**Miniature linear guide for desktop machines**

**Who and why**
- Builders of 3D printers, engravers and small CNC machines need a ready-made rail and carriage to guide a moving table. The machine's own belt or screw drives it.

**Volume and cost**
- 50,000 a year.
- Works cost at most €12 each, complete.

**Must fit**
- Bed: rail 350 mm long, 12 wide and 8 high. Fourteen M3 x 8 socket head screws (ISO 4762) at 25 mm pitch, the first 12.5 mm from the end, with heads below the rail's top. Locating shoulder 1.7 mm high.
- Table: mounting face 27 mm wide, 13 mm above the bed. Four M3 screws on 20 x 20 mm, entering 3.5 mm. Locating shoulder 4 mm high, 7.5 mm out from the rail's flank.
- At least 2.5 mm clear between carriage and bed.

**Targets**
- Travel: at least 270 mm with the whole carriage on the rail.
- Carriage: at most 50 mm long and 60 g.
- At rest, at the middle of the table face: 5,000 N down, 2,000 N up, 1,000 N sideways, one at a time.
- Moving: 500 N down at up to 1 m/s for 10,000 km.
- Push force: under 10 N with 500 N on the table.
- Play: under 0.01 mm, up and down or sideways, at the middle of the table face.

**Environment and service**
- Indoors, 5 to 60 °C, with dust and fine chips of plastic, wood and aluminium.
- Can be lubricated without taking the table off.
- The carriage can be slid off the rail without shedding parts.
- The machine provides end stops and covers.

## Design

**Long travel from a short carriage**

The push force settles the kind of bearing. A plain slide with a friction of 0.1 drags 50 N under the 500 N table load, and I am allowed 10 N. So it rolls.

Balls in a simple cage would be the cheapest rolling guide, but a cage moves half as far as the carriage. Over 270 mm of travel it would wander 135 mm, and the carriage may be only 50 mm long. The balls must therefore recirculate: loaded between rail and block, turned round at the end, and sent back through a bore in the block.

Next, how many rows? The carriage must resist load down, up and sideways. Four rows, two on each flank, would do it with simple round grooves. Between the lowest allowed underside, 2.5 mm, and the rail's top at 8 mm there are 5.5 mm of flank. Two 2.381 mm balls take 4.76 of that and leave about 0.25 mm for each of three lands. Smaller balls would fit, but four loops need eight turns and four return bores. The €12 aim decides for two rows, with four turns and two bores.

Each row must then carry in every direction, so each groove is a Gothic arch: two arcs of 1.26 mm radius (0.53 ball diameters) with offset centres, touching the ball at 45°. A ball has four possible contacts, two on the rail and two on the block.

**Fitting ball, wire and bolt into 12 mm of rail**

The ball centres sit 6.2 mm from the rail's mid-plane and 5.5 mm above its foot. A wire has to run behind the balls to hold them when the carriage is off the rail, so each rail groove has a slot 0.9 mm wide with its floor 4 mm from the mid-plane. The bolt's counterbore has a 3 mm radius, which leaves 1.0 mm of steel. A 3.175 mm ball would push groove and slot 0.4 mm deeper and leave 0.6 mm. I stay with 2.381 mm.

The counterbores are 6 mm wide and 4.5 mm deep. An M3 head, 3 mm high, ends 1.5 mm below the top, and 3.5 mm of rail remains under it.

The block is 32.4 mm long and has 13 loaded balls a side. At 5,000 N down each ball takes 5,000 / (26 × cos 45°) = 272 N on average. I estimate about 300 N and a contact pressure of about 3,750 MPa on the hardest-pressed ball, against the 4,200 MPa commonly allowed for ball guides. That needs raceways of 58 to 62 HRC. The last 3 mm of the block's raceways are eased by up to 0.015 mm, so that a ball takes up its load gradually.

The side force acts 7.5 mm above the ball rows, so 1,000 N also rolls the block with 7.5 N m. The worst contact sees 54 N from the force and 66 N from the roll, 120 N in all.

**The block as a spring clip**

Contacts at 45° push the legs apart as hard as they carry. At 5,000 N down, each leg is pushed outward with 2,500 N, about 5.05 mm below the middle of the bridge. The bridge is 4.3 mm thick, so 12,600 N mm over a section modulus of 100 mm³ gives 126 MPa, or 144 with the direct pull. At 2,000 N up, the pull of the table screws adds to the spreading: 1,000 N × (5.05 + 3.8) mm gives 89 MPa, or 96 in all. The side case, with its roll, stays below the first. Even doubled for the notch at the throat's corners, 144 MPa stays far below the 600 MPa or so at which the hardened core yields.

A tight place is under the table screws. Their drilled holes end 8.0 mm above the bed, and the top of the return bore lies at 6.8, almost directly below. That leaves 1.2 mm, but the holes must be bottomed flat, as drawn: a 118° drill point would take 0.75 mm of it.

**Turning the balls without a step**

A turn has a mean radius of 2 mm, which puts the return bore 10.2 mm from the mid-plane. Bores and turns are 2.6 mm wide, 0.22 mm more than a ball. One loop's centreline is 2 × 32.4 + 2π × 2 = 77.4 mm, and 32 balls measure 76.2. A thirty-third doesn't fit. The balls cut the corners in the turns, which uses up most of the difference; I estimate that 0.2 mm or more stays free.

The turn is split so that it can be moulded. The outer wall is a channel in the end cap, open toward the block, and the inner wall is a separate half spool, the return guide, pressed 0.08 mm tight into the cap. Two pegs on each cap press into the block by the same amount, so that channel and bore line up. At the loaded end a scoop reaches into the rail's groove, and its tongue runs in the slot.

The caps could be steel, but two of them would add 7 to 8 g and use up the 60 g limit. Acetal slides well against the balls and is cheap to mould.

The retaining wire is 0.6 mm thick. Its straight run has 0.15 mm of room to the slot's floor and sides, and 0.26 mm to the balls. With the rail gone, the opening between the wire and the edge of the block's groove is 1.87 mm, less than a ball. Its ends hook round the backs of the turns.

**Keeping chips out and drag down**

Each end has a nitrile seal moulded onto a 0.5 mm steel core. The lip is 0.3 mm thick, leans outward at 20° and is bent aside only 0.08 mm, because a thick, hard-pressed lip would waste push force. A rib fills each wire slot with 0.15 mm of play. The core spreads the screws' grip over the cap and clamps the wire's hooks.

Lubricant enters a 1.3 mm hole in the cap and follows a channel in its joint face to both turns. One seal has a matching hole and the other is blind. The balls carry oil round the loops, so one entry serves both ends. The seals can change ends.

**Making 50,000**

Rail (100Cr6) and block (20MnCr5) both keep one section all along, so each starts as a cold-drawn profile and little steel is cut away. The rail is sawn, drilled, induction-hardened and ground. The block is parted off, drilled, tapped, case-hardened at the raceways and ground; its threads stay soft. Its top is sunk 0.3 mm between two lands, so only the lands are ground. Caps and guides are injection moulded, the cores stamped, the wires bent from stainless spring steel.

I buy the balls, 64 a carriage, and four M1.6 x 8 screws with locking patches. These pass through core and cap and enter the block by 3.0 mm.

**Assembly**

1. Gauge the grooves and choose the ball grade.
2. Lay greased balls in each cap's turns and press in the guides.
3. Press on the first cap, fill the return bores, press on the second.
4. Lay the loaded rows in the block and snap on the wires.
5. Screw on the seals.
6. Push the rail through; its chamfered ends lead in the lips and balls.

**Check against the brief**

- Bed and table interfaces: met, with fourteen bolt holes at 25 mm and four M3 threads full for 3.5 mm. The ground strip on the block's flank is 4.7 mm high, for the 4 mm shoulder.
- Clearance to the bed: met, 3.0 mm.
- Travel: met, 350 − 45 = 305 mm.
- Carriage: met, 45.0 mm over the lips and about 52 g. The whole guide weighs about 282 g.
- Loads at rest: met by calculation, with about 300 N on the hardest-pressed ball and 144 MPa in the bridge. The side force tips the rail about the edge of its foot and pulls on its bolts with 1,000 × 13 / 5.6 = 2,320 N, more than the 2,000 N of lift. If a single M3 bolt took it all, it would see 460 MPa, which a class 8.8 bolt bears (yield 640 MPa). The contact pressure is to be tested.
- Life: to be tested. With an estimated dynamic rating of 3,720 N for 50 km, (3,720 / 500)³ × 50 gives 20,600 km.
- Speed and push force: to be tested. I expect about 3 N.
- Play: as drawn, 2.8 µm up and down and 3.4 µm sideways at the table face. The balls are picked to leave 0.5 µm at each contact. The block can then shift by 1.41 µm each way or use the same room to roll, so the sideways play is 2 × 7.5 × 1.41 / 6.2 = 3.4 µm. Balls 1 µm smaller would double it to 6.8 µm. The limit is reached at 1.46 µm a contact. That grinding keeps within this along the whole rail isn't shown, so the grooves' tolerances must be set before release. The closer fit leaves less room for grinding errors before the balls bind, so the push force has to be measured with balls picked this way.
- Dust and temperature: to be tested.
- Lubrication in place: met, through the open seal.
- Carriage off the rail: the openings are small enough, but I estimate that as little as 0.7 N bows the wire far enough to free a ball. So this need stays open: a thicker wire, with slots to suit, has to be worked out. Handling is then to be tested, and a dummy rail is wise for storage.
- Cost: not costed; the sum against €12 is due before release. Two rows, drawn profiles, small ground lands and moulded ends serve it.

Some weak spots remain. The underside is open, so chips from below rely on the machine's covers. Play can't be adjusted after assembly. On a degreased rail the leading lip may tuck under; its thickness and lean must first be settled in dry trials. Side force at the table face uses up capacity much faster than force through the ball rows. A table screw that is too long jams at the end of its thread before it clamps the table, so the data sheet must state the 3.5 mm entry.

design.py (build123d, millimetres) builds the pieces and their assembly, and ends with product, the parts list, where each made piece names the folder of its shop programs. Its other words: bodies: what moves as one, the first standing still; joins: how the copies of a body hold; joints: a tree, each at 0 in the pose drawn; flexible: thin and springy; order: each copy with the way it comes from, and how far; show: about six seconds of the product at work; stands: false if it is held, hung or bolted down; mounted: what a wall, door or bench holds; comes_out: pulls right out; part_of: the larger machine; carries: the load of its use; yearly: how many are made in a year; spec: the ratings, loads, sizes and flows of such a product.

FILE: design.py
"""Miniature linear guide, size 12: a 350 mm rail along y with one long recirculating-ball carriage."""
from math import acos, cos, degrees, radians, sin, tan

from build123d import *


# Rail: mini rail 12, for ISO 4762 M3 bolts
RAIL_L, RAIL_W, RAIL_H, RAIL_CHAMFER, END_CHAMFER = 350, 12, 8, 0.4, 0.3
BOLTS, BOLT_PITCH, BOLT_D, CBORE_D, CBORE_DEPTH, CBORE_CSK = 14, 25, 3.5, 6, 4.5, 6.5
SLOT_W, SLOT_FLOOR = 0.9, 4  # relief for the retaining wire
GROOVE_CSK = 3  # lead-in for balls and lips at the grooves' ends

# Ball loops
BALL_D = 2.381  # 3/32 inch
TRACK_X, TRACK_Z = 6.2, 5.5  # centre of the loaded balls
RACE_R, CONTACT, PLAY = 0.53 * BALL_D, 45, 0.0005  # Gothic arch; the play of each flank is set by the grade of the balls
CROWN, CROWN_L = 0.015, 3  # the block's raceways are eased at both ends, so that a ball takes its load gradually
TURN_R, PASSAGE_D = 2, 2.6  # turns and return bores
TURN_X, RETURN_X = TRACK_X + TURN_R, TRACK_X + 2 * TURN_R
ROW_BALLS, BALL_PITCH, TURN_STEP = 13, 2.39, 74  # 32 balls a loop

# Block: mini block 12, long, with four M3 on 20 x 20
BLOCK_L, BLOCK_W, BLOCK_TOP, BLOCK_FOOT = 32.4, 27, 13, 3
TOP_CHAMFER, FOOT_CHAMFER = 0.3, 0.8
STRIP_W, STRIP_DEPTH = 13, 0.3  # sunk between the ground lands
FLANK_Z, RUNOUT_W, RUNOUT_DEPTH, SKIRT_W = 7.7, 0.6, 0.3, 26.8  # a groove under each reference strip
THROAT_W, THROAT_Z, THROAT_R = 12.5, 8.4, 0.5  # room for the rail
TABLE_PITCH, TABLE_THREAD, TABLE_LEAD, TABLE_CSK = 20, 3, 0.5, 3.4
TABLE_DEPTH, TABLE_CORE, TABLE_DRILLED = 4.25, 2.5, 5  # 3.5 of full thread, then the tap's lead
DOT_AT, DOT_D, DOT_DEPTH = (-10, -4), 2, 0.3
MOUTH, RELIEF_X = 0.15, 7.6  # lead-in of bores and raceways, and the run-out between the arcs
SCREW_X, SCREW_Z, SCREW_D, SCREW_L, HEAD_D, HEAD_H = 7, 10.7, 1.6, 8, 2.8, 0.8  # JCIS 10-70 low pan head, M1.6 x 8
HEAD_R, CROSS_L, CROSS_W, CROSS_DEPTH = 0.25, 1.7, 0.4, 0.6  # cross recess
SCREW_PITCH, SCREW_DEPTH, SCREW_CORE, SCREW_DRILLED = 0.35, 4.5, 1.25, 5.5
PEG_X, PEG_Z, PEG_HOLE, PEG_DRILLED, END_CSK = 10.5, 10, 1.6, 1.8, 1.9

# End cap and return guide
CAP_T, CAP_W, CAP_TOP, CAP_FOOT, CAP_TOP_CHAMFER, DRAFT = 4.5, 25.6, 12.6, 3.1, 0.4, 0.5
RAIL_GAP, SCOOP_R, SCOOP_TIP = 0.25, 1, 1.8
TONGUE_TIP = 0.8  # each scoop's tongue runs in the rail's slot and begins clear of the balls' path
PRESS = 0.08  # pegs in the block and guides in the cap
SCREW_HOLE, PEG_D, PEG_L, PEG_LEAD = 1.8, PEG_HOLE + PRESS, 1.2, 0.2
OIL_Z, OIL_D, OIL_W, OIL_DEPTH, OIL_BEND_R = 10.5, 1.3, 0.6, 0.4, 0.8
OIL_WAY = [(0, OIL_Z), (3, OIL_Z), (10.5, 7.7), (10.5, TRACK_Z)]  # past the guide, into the turn's mouth
POCKETS = [(3.4, 10.4, 3.8, 2.4), (10.2, 9.6, 3, 4)]  # coring behind the seal: x, z, width, height
POCKET_DEPTH, POCKET_R = 3.2, 0.8
GUIDE_R, GUIDE_H = 1.5, 3.2

# Retaining wire: it lies on the scoops' tongues, and the seal cores clamp its hooks in their seats
WIRE_D, WIRE_BEND_R, WIRE_HOOK = 0.6, 1.5, 35  # the hook in degrees past the crown
WIRE_X = SLOT_FLOOR + SLOT_W / 2
WIRE_SEAT_R, WIRE_SEAT_DEPTH = CAP_T - WIRE_D, 2  # the seat runs out through the cap's side
WIRE_PRELOAD = 1  # degrees that each end is bent further than it sits, to grip its cap
WIRE_ARC_R = WIRE_SEAT_R + WIRE_D / 2
WIRE_BEND = degrees(acos((TURN_X - WIRE_X - WIRE_BEND_R) / (WIRE_ARC_R - WIRE_BEND_R)))
WIRE_ARC = 90 - WIRE_BEND + WIRE_HOOK
WIRE_RUN = BLOCK_L + 2 * (WIRE_ARC_R - WIRE_BEND_R) * sin(radians(WIRE_BEND))

# End seal, moulded onto its core
SEAL_T, SEAT_D, CORE_HOLE = 1.3, 2.9, 1.7
LIP_OUT, LIP_EDGE, LIP_SLANT = 0.5, 0.3, 20  # a thin wiper that leans away from the carriage
LIP_RELIEF, LIP_PRESS = 0.75, 0.08  # 60 Shore A; the rail bends the lip aside by LIP_PRESS
RELIEF_W, RELIEF_Z, RELIEF_R = RAIL_W + 2 * LIP_RELIEF, RAIL_H + LIP_RELIEF, LIP_RELIEF
CORE_T, CORE_RIM, CORE_R, LUG_W, LUG_H, LUG_R = 0.5, 0.8, 1.2, 2.6, 0.5, 0.3  # a lug over each screw
CORE_W, CORE_TOP, CORE_FOOT = CAP_W - 2 * CORE_RIM, CAP_TOP - CORE_RIM, CAP_FOOT + CORE_RIM

CARRIAGE_Y = 1.5
CARRIAGE_L = BLOCK_L + 2 * (CAP_T + SEAL_T + LIP_OUT)
TRAVEL = (RAIL_L - CARRIAGE_L) / 2
SIDES = (-1, 1)
ARCH = RACE_R - BALL_D / 2 - PLAY
ARCH_X, ARCH_Z = ARCH * cos(radians(CONTACT)), ARCH * sin(radians(CONTACT))


def pair(x, *rest):
    """A place and its mirror image across the rail."""
    return [(side * x, *rest) for side in SIDES]


def end_faces(length):
    """Both ends of a piece that lies along y."""
    return [Rot(0, 0, turn) * Plane.XZ.offset(length / 2).location for turn in (0, 180)]


def raceways(toward, stock=0):
    """Both Gothic arches; toward is -1 for the rail's and 1 for the block's."""
    with BuildSketch() as arches:
        with Locations(pair(TRACK_X - toward * ARCH_X, TRACK_Z - ARCH_Z)):
            Circle(RACE_R - stock)
        with BuildSketch(mode=Mode.INTERSECT):
            with Locations(pair(TRACK_X - toward * ARCH_X, TRACK_Z + ARCH_Z)):
                Circle(RACE_R - stock)
    return arches.sketch


def rail_section(stock=0):
    """The rail's section, with stock on the faces that are ground."""
    with BuildSketch() as section:
        with Locations((0, RAIL_H / 2)):
            Rectangle(RAIL_W + 2 * stock, RAIL_H + 2 * stock)
        chamfer(section.vertices(), RAIL_CHAMFER + 2 * stock)
        add(raceways(-1, stock), mode=Mode.SUBTRACT)
        with Locations(pair(RAIL_W / 2, TRACK_Z)):
            SlotOverall(RAIL_W - 2 * SLOT_FLOOR, SLOT_W, mode=Mode.SUBTRACT)
    return section.sketch


def block_section(stock=0):
    """The block's section, with stock on the faces that are ground."""
    with BuildSketch() as section:
        with Locations((0, FLANK_Z)):
            Rectangle(BLOCK_W + 2 * stock, BLOCK_TOP + stock - FLANK_Z, align=(Align.CENTER, Align.MIN))
            Rectangle(SKIRT_W, FLANK_Z - BLOCK_FOOT, align=(Align.CENTER, Align.MAX))
        chamfer(section.vertices().group_by(Axis.Y)[0], FOOT_CHAMFER)
        chamfer(section.vertices().group_by(Axis.Y)[-1], TOP_CHAMFER + 2 * stock)
        with Locations((0, BLOCK_TOP)):
            Rectangle(STRIP_W, 2 * STRIP_DEPTH, mode=Mode.SUBTRACT)
        with Locations(pair(BLOCK_W / 2, FLANK_Z)):
            Rectangle(2 * RUNOUT_DEPTH, RUNOUT_W, mode=Mode.SUBTRACT)
        RectangleRounded(THROAT_W, 2 * THROAT_Z, THROAT_R, mode=Mode.SUBTRACT)
        add(raceways(1, stock), mode=Mode.SUBTRACT)
        with Locations((0, TRACK_Z)):
            Rectangle(2 * RELIEF_X, RUNOUT_W, mode=Mode.SUBTRACT)
    return section.sketch


def end_outline():
    """The outline that cap and seal share."""
    with BuildSketch() as outline:
        with Locations((0, (CAP_TOP + CAP_FOOT) / 2)):
            Rectangle(CAP_W, CAP_TOP - CAP_FOOT)
        chamfer(outline.vertices().group_by(Axis.Y)[0], FOOT_CHAMFER)
        chamfer(outline.vertices().group_by(Axis.Y)[-1], CAP_TOP_CHAMFER)
    return outline.sketch


def make_rail():
    with BuildPart() as rail:
        with BuildSketch(Plane.XZ):
            add(rail_section())
        extrude(amount=RAIL_L / 2, both=True)
        with BuildSketch(Plane.YZ) as side:  # the ends are chamfered for hands and for the seals' lips
            Rectangle(RAIL_L, RAIL_H, align=(Align.CENTER, Align.MIN))
            chamfer(side.vertices(), END_CHAMFER)
        extrude(amount=RAIL_W, both=True, mode=Mode.INTERSECT)
        with BuildSketch() as plan:
            Rectangle(RAIL_W, RAIL_L)
            chamfer(plan.vertices(), END_CHAMFER)
        extrude(amount=RAIL_H, mode=Mode.INTERSECT)
        with Locations(end_faces(RAIL_L)), Locations(pair(TRACK_X, TRACK_Z)):
            CounterSinkHole(BALL_D / 4, GROOVE_CSK / 2, BALL_D / 2, 90)
        with Locations((0, 0, RAIL_H)), GridLocations(0, BOLT_PITCH, 1, BOLTS):
            CounterBoreHole(BOLT_D / 2, CBORE_D / 2, CBORE_DEPTH)
            CounterSinkHole(BOLT_D / 2, CBORE_CSK / 2, counter_sink_angle=90)
    return rail.part


def make_block():
    with BuildPart() as block:
        with BuildSketch(Plane.XZ):
            add(block_section())
        extrude(amount=BLOCK_L / 2, both=True)
        for end in end_faces(BLOCK_L):  # the raceways' eased ends
            for mouth, track in zip(raceways(1, -CROWN).faces().sort_by(Axis.X), raceways(1).faces().sort_by(Axis.X)):
                loft([end * mouth, end * Pos(0, 0, -CROWN_L) * track], ruled=True, mode=Mode.SUBTRACT)
        with Locations((0, 0, BLOCK_TOP)):
            with GridLocations(TABLE_PITCH, TABLE_PITCH, 2, 2):
                CounterSinkHole(TABLE_THREAD / 2, TABLE_CSK / 2, TABLE_DEPTH, 90)
                Hole(TABLE_CORE / 2, TABLE_DRILLED)
            with Locations(DOT_AT):
                Hole(DOT_D / 2, DOT_DEPTH)
        with Locations(end_faces(BLOCK_L)):
            with Locations(pair(RETURN_X, TRACK_Z)):
                CounterSinkHole(PASSAGE_D / 2, PASSAGE_D / 2 + MOUTH, BLOCK_L, 90)
            with Locations(pair(TRACK_X, TRACK_Z)):
                CounterSinkHole(BALL_D / 4, PASSAGE_D / 2 + MOUTH, BALL_D / 2, 90)
            with Locations(pair(SCREW_X, SCREW_Z)):
                CounterSinkHole(SCREW_D / 2, END_CSK / 2, SCREW_DEPTH, 90)
                Hole(SCREW_CORE / 2, SCREW_DRILLED)
            with Locations(pair(PEG_X, PEG_Z)):
                CounterSinkHole(PEG_HOLE / 2, END_CSK / 2, PEG_DRILLED, 90)
    return block.part


def cap_channels():
    """What is sunk into the cap's joint face: turns, guide seats, room before the scoops, oil ways."""
    with BuildPart() as channels:
        with BuildSketch(Plane.XZ):
            with Locations((TURN_X, TRACK_Z)):
                Rectangle(GUIDE_R, GUIDE_H - PRESS, align=(Align.MAX, Align.CENTER))
            with Locations((TRACK_X, TRACK_Z)):
                Rectangle(TURN_R, PASSAGE_D, align=(Align.MIN, Align.CENTER))
                Circle(PASSAGE_D / 2)
        revolve(axis=Axis((TURN_X, 0, 0), (0, 0, 1)), revolution_arc=180)
        with BuildSketch(Plane.XZ):
            with Locations((TRACK_X, TRACK_Z)):
                Circle((SCOOP_R + PASSAGE_D / 2) / 2)
                Rectangle(PASSAGE_D, WIRE_D, mode=Mode.SUBTRACT)
        extrude(amount=SCOOP_TIP)
        with BuildSketch(Plane.XZ):
            with Locations((WIRE_X, TRACK_Z)):
                Rectangle(TRACK_X - WIRE_X, WIRE_D, align=(Align.MIN, Align.CENTER))
        extrude(amount=TONGUE_TIP)
        with BuildSketch(Plane.XZ):
            with BuildLine():
                FilletPolyline(OIL_WAY, radius=OIL_BEND_R)
            trace(line_width=OIL_W)
        extrude(amount=OIL_DEPTH)
        mirror(about=Plane.YZ)
    return channels.part


def make_end_cap():
    """The joint face lies at y = 0, the seal's face toward -y."""
    with BuildPart() as cap:
        with BuildSketch(Plane.XZ):
            add(end_outline())
        extrude(amount=CAP_T, taper=DRAFT)
        with BuildSketch(Plane.XZ):
            RectangleRounded(RAIL_W + 2 * RAIL_GAP, 2 * (RAIL_H + RAIL_GAP), THROAT_R)
        extrude(amount=CAP_T, taper=-DRAFT, mode=Mode.SUBTRACT)
        with BuildSketch(Plane.XZ):  # the scoops reach into the rail's grooves
            with Locations(pair(TRACK_X, TRACK_Z)):
                Circle(SCOOP_R)
        extrude(amount=CAP_T, taper=DRAFT)
        with BuildSketch(Plane.XY.offset(TRACK_Z)) as tongues:  # and their tongues into its slots, between wire and balls
            with Locations(pair(TURN_X, 0)):
                Circle(WIRE_SEAT_R)
            Rectangle(2 * WIRE_X + WIRE_D, 2 * CAP_T, mode=Mode.SUBTRACT)
            fillet(tongues.vertices().group_by(Axis.Y)[0], WIRE_BEND_R - WIRE_D / 2)
            Rectangle(2 * TURN_X, CAP_T, align=(Align.CENTER, Align.MAX), mode=Mode.INTERSECT)
        extrude(amount=WIRE_D / 2, both=True)
        add(cap_channels(), mode=Mode.SUBTRACT)
        with BuildSketch(Plane.XY.offset(TRACK_Z)):  # the wires' seats, round the backs of the turns
            with Locations((0, -CAP_T)):
                Rectangle(CAP_W, 2 * WIRE_SEAT_DEPTH)
            with Locations(pair(TURN_X, 0)):
                Circle(WIRE_SEAT_R, mode=Mode.SUBTRACT)
        extrude(amount=WIRE_D / 2, both=True, mode=Mode.SUBTRACT)
        with BuildSketch(Plane.XZ.offset(CAP_T)):
            for x, z, width, height in POCKETS:
                with Locations(pair(x, z)):
                    RectangleRounded(width, height, POCKET_R)
        extrude(amount=-POCKET_DEPTH, taper=2 * DRAFT, mode=Mode.SUBTRACT)
        fillet(cap.edges(Select.LAST).group_by(Axis.Y)[-1], POCKET_R / 2)
        with Locations(Plane.XZ.offset(CAP_T)):
            with Locations(pair(SCREW_X, SCREW_Z)):
                Hole(SCREW_HOLE / 2)
            with Locations((0, OIL_Z)):
                Hole(OIL_D / 2)
        with BuildSketch(Plane.XZ):
            with Locations(pair(PEG_X, PEG_Z)):
                Circle(PEG_D / 2)
        extrude(amount=-PEG_L)
        chamfer(cap.edges().group_by(Axis.Y)[-1], PEG_LEAD)
    return cap.part


def make_return_guide():
    """A half spool, the inner wall of a turn; its flat back lies at y = 0."""
    with BuildPart() as guide:
        with BuildSketch(Plane.XZ):
            Rectangle(GUIDE_R, GUIDE_H, align=(Align.MAX, Align.CENTER))
            with Locations((-TURN_R, 0)):
                Circle(PASSAGE_D / 2, mode=Mode.SUBTRACT)
        revolve(axis=Axis.Z, revolution_arc=180)
    return guide.part


def make_seal_core():
    # The steel plate in the seal's back: the screws clamp the cap through it
    with BuildPart() as core:
        with BuildSketch(Plane.XZ) as plate:
            with Locations((0, (CAP_TOP + CAP_FOOT) / 2)):
                RectangleRounded(CORE_W, CORE_TOP - CORE_FOOT, CORE_R)
            RectangleRounded(RELIEF_W, 2 * RELIEF_Z, RELIEF_R, mode=Mode.SUBTRACT)
            fillet(plate.vertices().group_by(Axis.Y)[0].sort_by(Axis.X)[1:3], RELIEF_R)
            with Locations(pair(SCREW_X, CORE_TOP)):
                RectangleRounded(LUG_W, 2 * LUG_H, LUG_R)
            with Locations(pair(SCREW_X, SCREW_Z)):
                Circle(CORE_HOLE / 2, mode=Mode.SUBTRACT)
            with Locations((0, OIL_Z)):
                Circle(OIL_D / 2, mode=Mode.SUBTRACT)
        extrude(amount=CORE_T)
    return core.part


def lip_funnel(gap, length):
    """One face of the lip: gap off the rail's top, flanks and grooves at the lip's edge, and wider toward the seal's back."""
    edge, wide = Plane.XZ.offset(SEAL_T + LIP_OUT), gap + length * tan(radians(LIP_SLANT))
    with BuildPart() as funnel:
        with BuildSketch(edge.offset(-length)) as outline:
            Rectangle(RAIL_W + 2 * wide, 2 * (RAIL_H + wide))
            chamfer(outline.vertices(), RAIL_CHAMFER + wide * (1 - tan(radians(22.5))))
        extrude(amount=length, taper=LIP_SLANT)
        with BuildSketch(edge):
            with Locations(pair(TURN_X, TRACK_Z)):
                SlotCenterToCenter(2 * TURN_R, BALL_D - 2 * gap)
        extrude(amount=-length, taper=LIP_SLANT, mode=Mode.SUBTRACT)
    return funnel.part


def lip_relief():
    """The room behind the lip. A rib with the wire's width and play closes each of the rail's slots without touching."""
    with BuildPart() as relief:
        add(lip_funnel(-LIP_PRESS, SEAL_T + LIP_OUT - CORE_T))
        with BuildSketch(Plane.XZ):
            RectangleRounded(RELIEF_W, 2 * RELIEF_Z, RELIEF_R)
        extrude(amount=CORE_T)
        with BuildSketch(Plane.XZ.offset(CORE_T)):
            with Locations(pair(TURN_X, TRACK_Z)):
                SlotCenterToCenter(2 * (TURN_X - WIRE_X), WIRE_D)
        extrude(amount=SEAL_T + LIP_OUT, mode=Mode.SUBTRACT)
    return relief.part


def make_end_seal():
    """The blind seal, which plugs its cap's oil hole. Its back lies at y = 0, and the lip is drawn free."""
    with BuildPart() as seal:
        add(lip_funnel(LIP_EDGE - LIP_PRESS, LIP_OUT))
        with BuildSketch(Plane.XZ):
            add(end_outline())
        extrude(amount=SEAL_T)
        split(bisect_by=Plane.XY.offset(CAP_FOOT))
        add([lip_relief(), make_seal_core()], mode=Mode.SUBTRACT)
        with Locations(Plane.XZ.offset(SEAL_T)), Locations(pair(SCREW_X, SCREW_Z)):
            CounterBoreHole(CORE_HOLE / 2, SEAT_D / 2, SEAL_T - CORE_T)
    return seal.part


def make_oiling_seal():
    # The far seal is open for an oiler or a grease needle, and may change ends with the blind one
    with BuildPart() as seal:
        add(make_end_seal())
        with Locations(Plane.XZ.offset(SEAL_T)), Locations((0, OIL_Z)):
            Hole(OIL_D / 2)
    return seal.part


def make_retaining_wire():
    """The run lies along y, and both ends curve toward +x."""
    with BuildPart() as wire:
        with BuildLine():
            Line((0, -WIRE_RUN / 2), (0, WIRE_RUN / 2))
            for side in SIDES:
                bend = JernArc((0, side * WIRE_RUN / 2), (0, side), WIRE_BEND_R, -side * WIRE_BEND)
                hook = JernArc(bend @ 1, bend % 1, WIRE_ARC_R, -side * WIRE_ARC)
        with BuildSketch(Plane(hook @ 1, z_dir=hook % 1)):
            Circle(WIRE_D / 2)
        sweep()
    return wire.part


def make_ball():
    with BuildPart() as ball:
        Sphere(BALL_D / 2)
    return ball.part


def make_end_screw():
    with BuildPart() as screw:
        Cylinder(HEAD_D / 2, HEAD_H, align=(Align.CENTER, Align.CENTER, Align.MIN))
        fillet(screw.edges().sort_by(Axis.Z)[-1], HEAD_R)
        Cylinder(SCREW_D / 2, SCREW_L, align=(Align.CENTER, Align.CENTER, Align.MAX))
        with BuildSketch(Plane.XY.offset(HEAD_H)):
            Rectangle(CROSS_L, CROSS_W)
            Rectangle(CROSS_W, CROSS_L)
        extrude(amount=-CROSS_DEPTH, mode=Mode.SUBTRACT)
    return screw.part


CARRIAGE = Pos(0, CARRIAGE_Y, 0)
HALVES = [CARRIAGE * Rot(0, 0, turn) for turn in (0, 180)]
ENDS = [half * Pos(0, -BLOCK_L / 2, 0) for half in HALVES]
SEALS = [end * Pos(0, -CAP_T, 0) for end in ENDS]
TURNS = [end * Pos(place) for end in ENDS for place in pair(TURN_X, 0, TRACK_Z)]
ROW = [(k - (ROW_BALLS - 1) / 2) * BALL_PITCH for k in range(ROW_BALLS)]
TURN_BALLS = [turn * Rot(0, 0, k * TURN_STEP) * Pos(0, -TURN_R, 0) for turn in TURNS for k in (-1, 0, 1)]
RETURN_BALLS = [CARRIAGE * Pos(place) for y in ROW for place in pair(RETURN_X, y, TRACK_Z)]
LOADED_BALLS = [CARRIAGE * Pos(place) for y in ROW for place in pair(TRACK_X, y, TRACK_Z)]
BALLS = TURN_BALLS + RETURN_BALLS + LOADED_BALLS
HEAD_Y = -(CAP_T + CORE_T)
SCREWS = [end * Pos(place) * Rot(90, 0, 0) for end in ENDS for place in pair(SCREW_X, HEAD_Y, SCREW_Z)]

if __name__ == "__main__":
    cap, guide, wire = make_end_cap(), make_return_guide(), make_retaining_wire()
    core, ball, screw = make_seal_core(), make_ball(), make_end_screw()
    assembly = Compound(children=[
        Location() * make_rail(),  # Rail-1
        CARRIAGE * make_block(),  # Block-1
        *[end * cap for end in ENDS],  # End cap
        *[turn * guide for turn in TURNS],  # Return guide
        *[place * ball for place in BALLS],  # Ball
        *[half * Pos(WIRE_X, 0, TRACK_Z) * wire for half in HALVES],  # Retaining wire
        SEALS[0] * make_end_seal(),  # End seal-1
        SEALS[1] * make_oiling_seal(),  # Oiling seal-1
        *[place * core for place in SEALS],  # Seal core
        *[place * screw for place in SCREWS],  # End screw
    ])


def copies(name, count, first=1):
    return [f"{name}-{first + k}" for k in range(count)]


def put(names, way, travel):
    """One step for each copy."""
    return [{"put": [name], "from": way, "travel": travel} for name in names]


def filled_cap(n, way):
    """A cap is filled aside: greased balls into its turns, and the guides are pressed in over them."""
    per_cap = len(TURN_BALLS) // 2
    balls = copies("Ball", per_cap, 1 + (n - 1) * per_cap)
    return {"group": f"cap {n}", "steps": [
        {"put": [f"End cap-{n}"]},
        *put(balls[1::3] + balls[0::3] + balls[2::3], way, 8),
        *put(copies("Return guide", 2, 2 * n - 1), way, 8)]}


def moulded_seal(n, way):
    return {"group": f"seal {n}", "steps": [{"put": [f"Seal core-{n}"]}, *put([seals[n - 1]], way, 3)]}


NEAR, FAR = [0, -1, 0], [0, 1, 0]
seals = ["End seal-1", "Oiling seal-1"]
returning = copies("Ball", len(RETURN_BALLS), 1 + len(TURN_BALLS))
loaded = copies("Ball", len(LOADED_BALLS), 1 + len(TURN_BALLS) + len(RETURN_BALLS))
product = {
    "name": "Miniature linear guide, size 12, long block, 350 mm rail",
    "yearly": 50000,
    "part_of": "3D printer or small CNC machine",
    "pieces": {
        "Rail": {"folder": "rail", "material": "bearing steel 100Cr6", "finish": "bright steel"},
        "Block": {"folder": "block", "material": "case-hardening steel 20MnCr5", "finish": "bright steel"},
        "End cap": {"folder": "end_cap", "material": "acetal (POM)", "finish": "#2fa377 plastic"},
        "Return guide": {"folder": "return_guide", "material": "acetal (POM)", "finish": "#2fa377 plastic"},
        "End seal": {"folder": "end_seal", "material": "rubber NBR", "finish": "#dc4648 rubber"},
        "Oiling seal": {"folder": "oiling_seal", "material": "rubber NBR", "finish": "#dc4648 rubber"},
        "Seal core": {"folder": "seal_core", "material": "steel DC01", "finish": "phosphated steel"},
        "Retaining wire": {"folder": "retaining_wire", "material": "stainless spring steel 301", "finish": "stainless steel", "flexible": True},
        "Ball": {"bought": f"BALL {BALL_D}"},  # hardened chrome steel, one grade to a carriage
        "End screw": {"bought": f"JCIS 10-70 low pan head screw, cross recess, M{SCREW_D}x{SCREW_L}, with locking patch",
                      "material": "stainless steel 304", "finish": "stainless steel", "threads": [
                          {"male": True, "d": SCREW_D, "pitch": SCREW_PITCH, "from": [0, 0, 0], "to": [0, 0, -SCREW_L]}]},
    },
    "bodies": {
        "rail": ["Rail-1"],
        "carriage": ["Block-1", *copies("End cap", 2), *copies("Return guide", 4), *copies("Ball", len(BALLS)),
                     *copies("Retaining wire", 2), *seals, *copies("Seal core", 2), *copies("End screw", 4)],
    },
    "joins": [[wire, cap, "snap"] for wire in copies("Retaining wire", 2) for cap in copies("End cap", 2)]
             + [[cap, "Block-1", "press"] for cap in copies("End cap", 2)]
             + [[f"Return guide-{n}", f"End cap-{(n + 1) // 2}", "press"] for n in (1, 2, 3, 4)]
             + [[seal, core, "overmould"] for seal, core in zip(seals, copies("Seal core", 2))],
    # The range keeps both seals on the rail; there are no stops, and the machine limits the travel
    "joints": [{"name": "travel", "type": "slide", "on": "rail", "moves": "carriage", "at": [0, CARRIAGE_Y, TRACK_Z],
                "axis": FAR, "range": [-TRAVEL - CARRIAGE_Y, TRAVEL - CARRIAGE_Y], "comes_out": True}],
    "order": [
        {"put": ["Block-1"]},
        filled_cap(1, FAR), *put(["@cap 1"], NEAR, 10),
        *put(returning, FAR, BLOCK_L + 5),
        filled_cap(2, NEAR), *put(["@cap 2"], FAR, 10),
        *[{"put": [name], "path": [[-side * 4, 0, 0], [0, 0, -8]]} for name, side in zip(loaded, SIDES * ROW_BALLS)],
        {"put": ["Retaining wire-1"], "path": [[-7.5, 0, 0], [0, 0, -8]]},
        {"put": ["Retaining wire-2"], "path": [[7.5, 0, 0], [0, 0, -8]]},
        moulded_seal(1, NEAR), *put(["@seal 1", *copies("End screw", 2)], NEAR, 12),
        moulded_seal(2, FAR), *put(["@seal 2", *copies("End screw", 2, 3)], FAR, 12),
        *put(["Rail-1"], NEAR, RAIL_L / 2 + CARRIAGE_L),
    ],
    "show": [{"move": {"travel": 145}, "seconds": 1.5}, {"move": {"travel": -148}, "seconds": 3},
             {"move": {"travel": 0}, "seconds": 1.5}],
    "stands": False,
    "mounted": ["Rail-1"],
    "carries": [{"on": ["Block-1"], "newtons": 3720}],  # the dynamic rating
    "spec": {
        "size": [BLOCK_W, RAIL_L, BLOCK_TOP],
        "grams": 282,
        "mates": [["Rail-1", "mini rail 12"], ["Block-1", "mini block 12"]],
        "loads": [{"on": "Block-1", "newtons": 5880, "way": way, "at": [0, CARRIAGE_Y, BLOCK_TOP]}
                  for way in ([0, 0, -1], [0, 0, 1], [1, 0, 0])],
    },
}
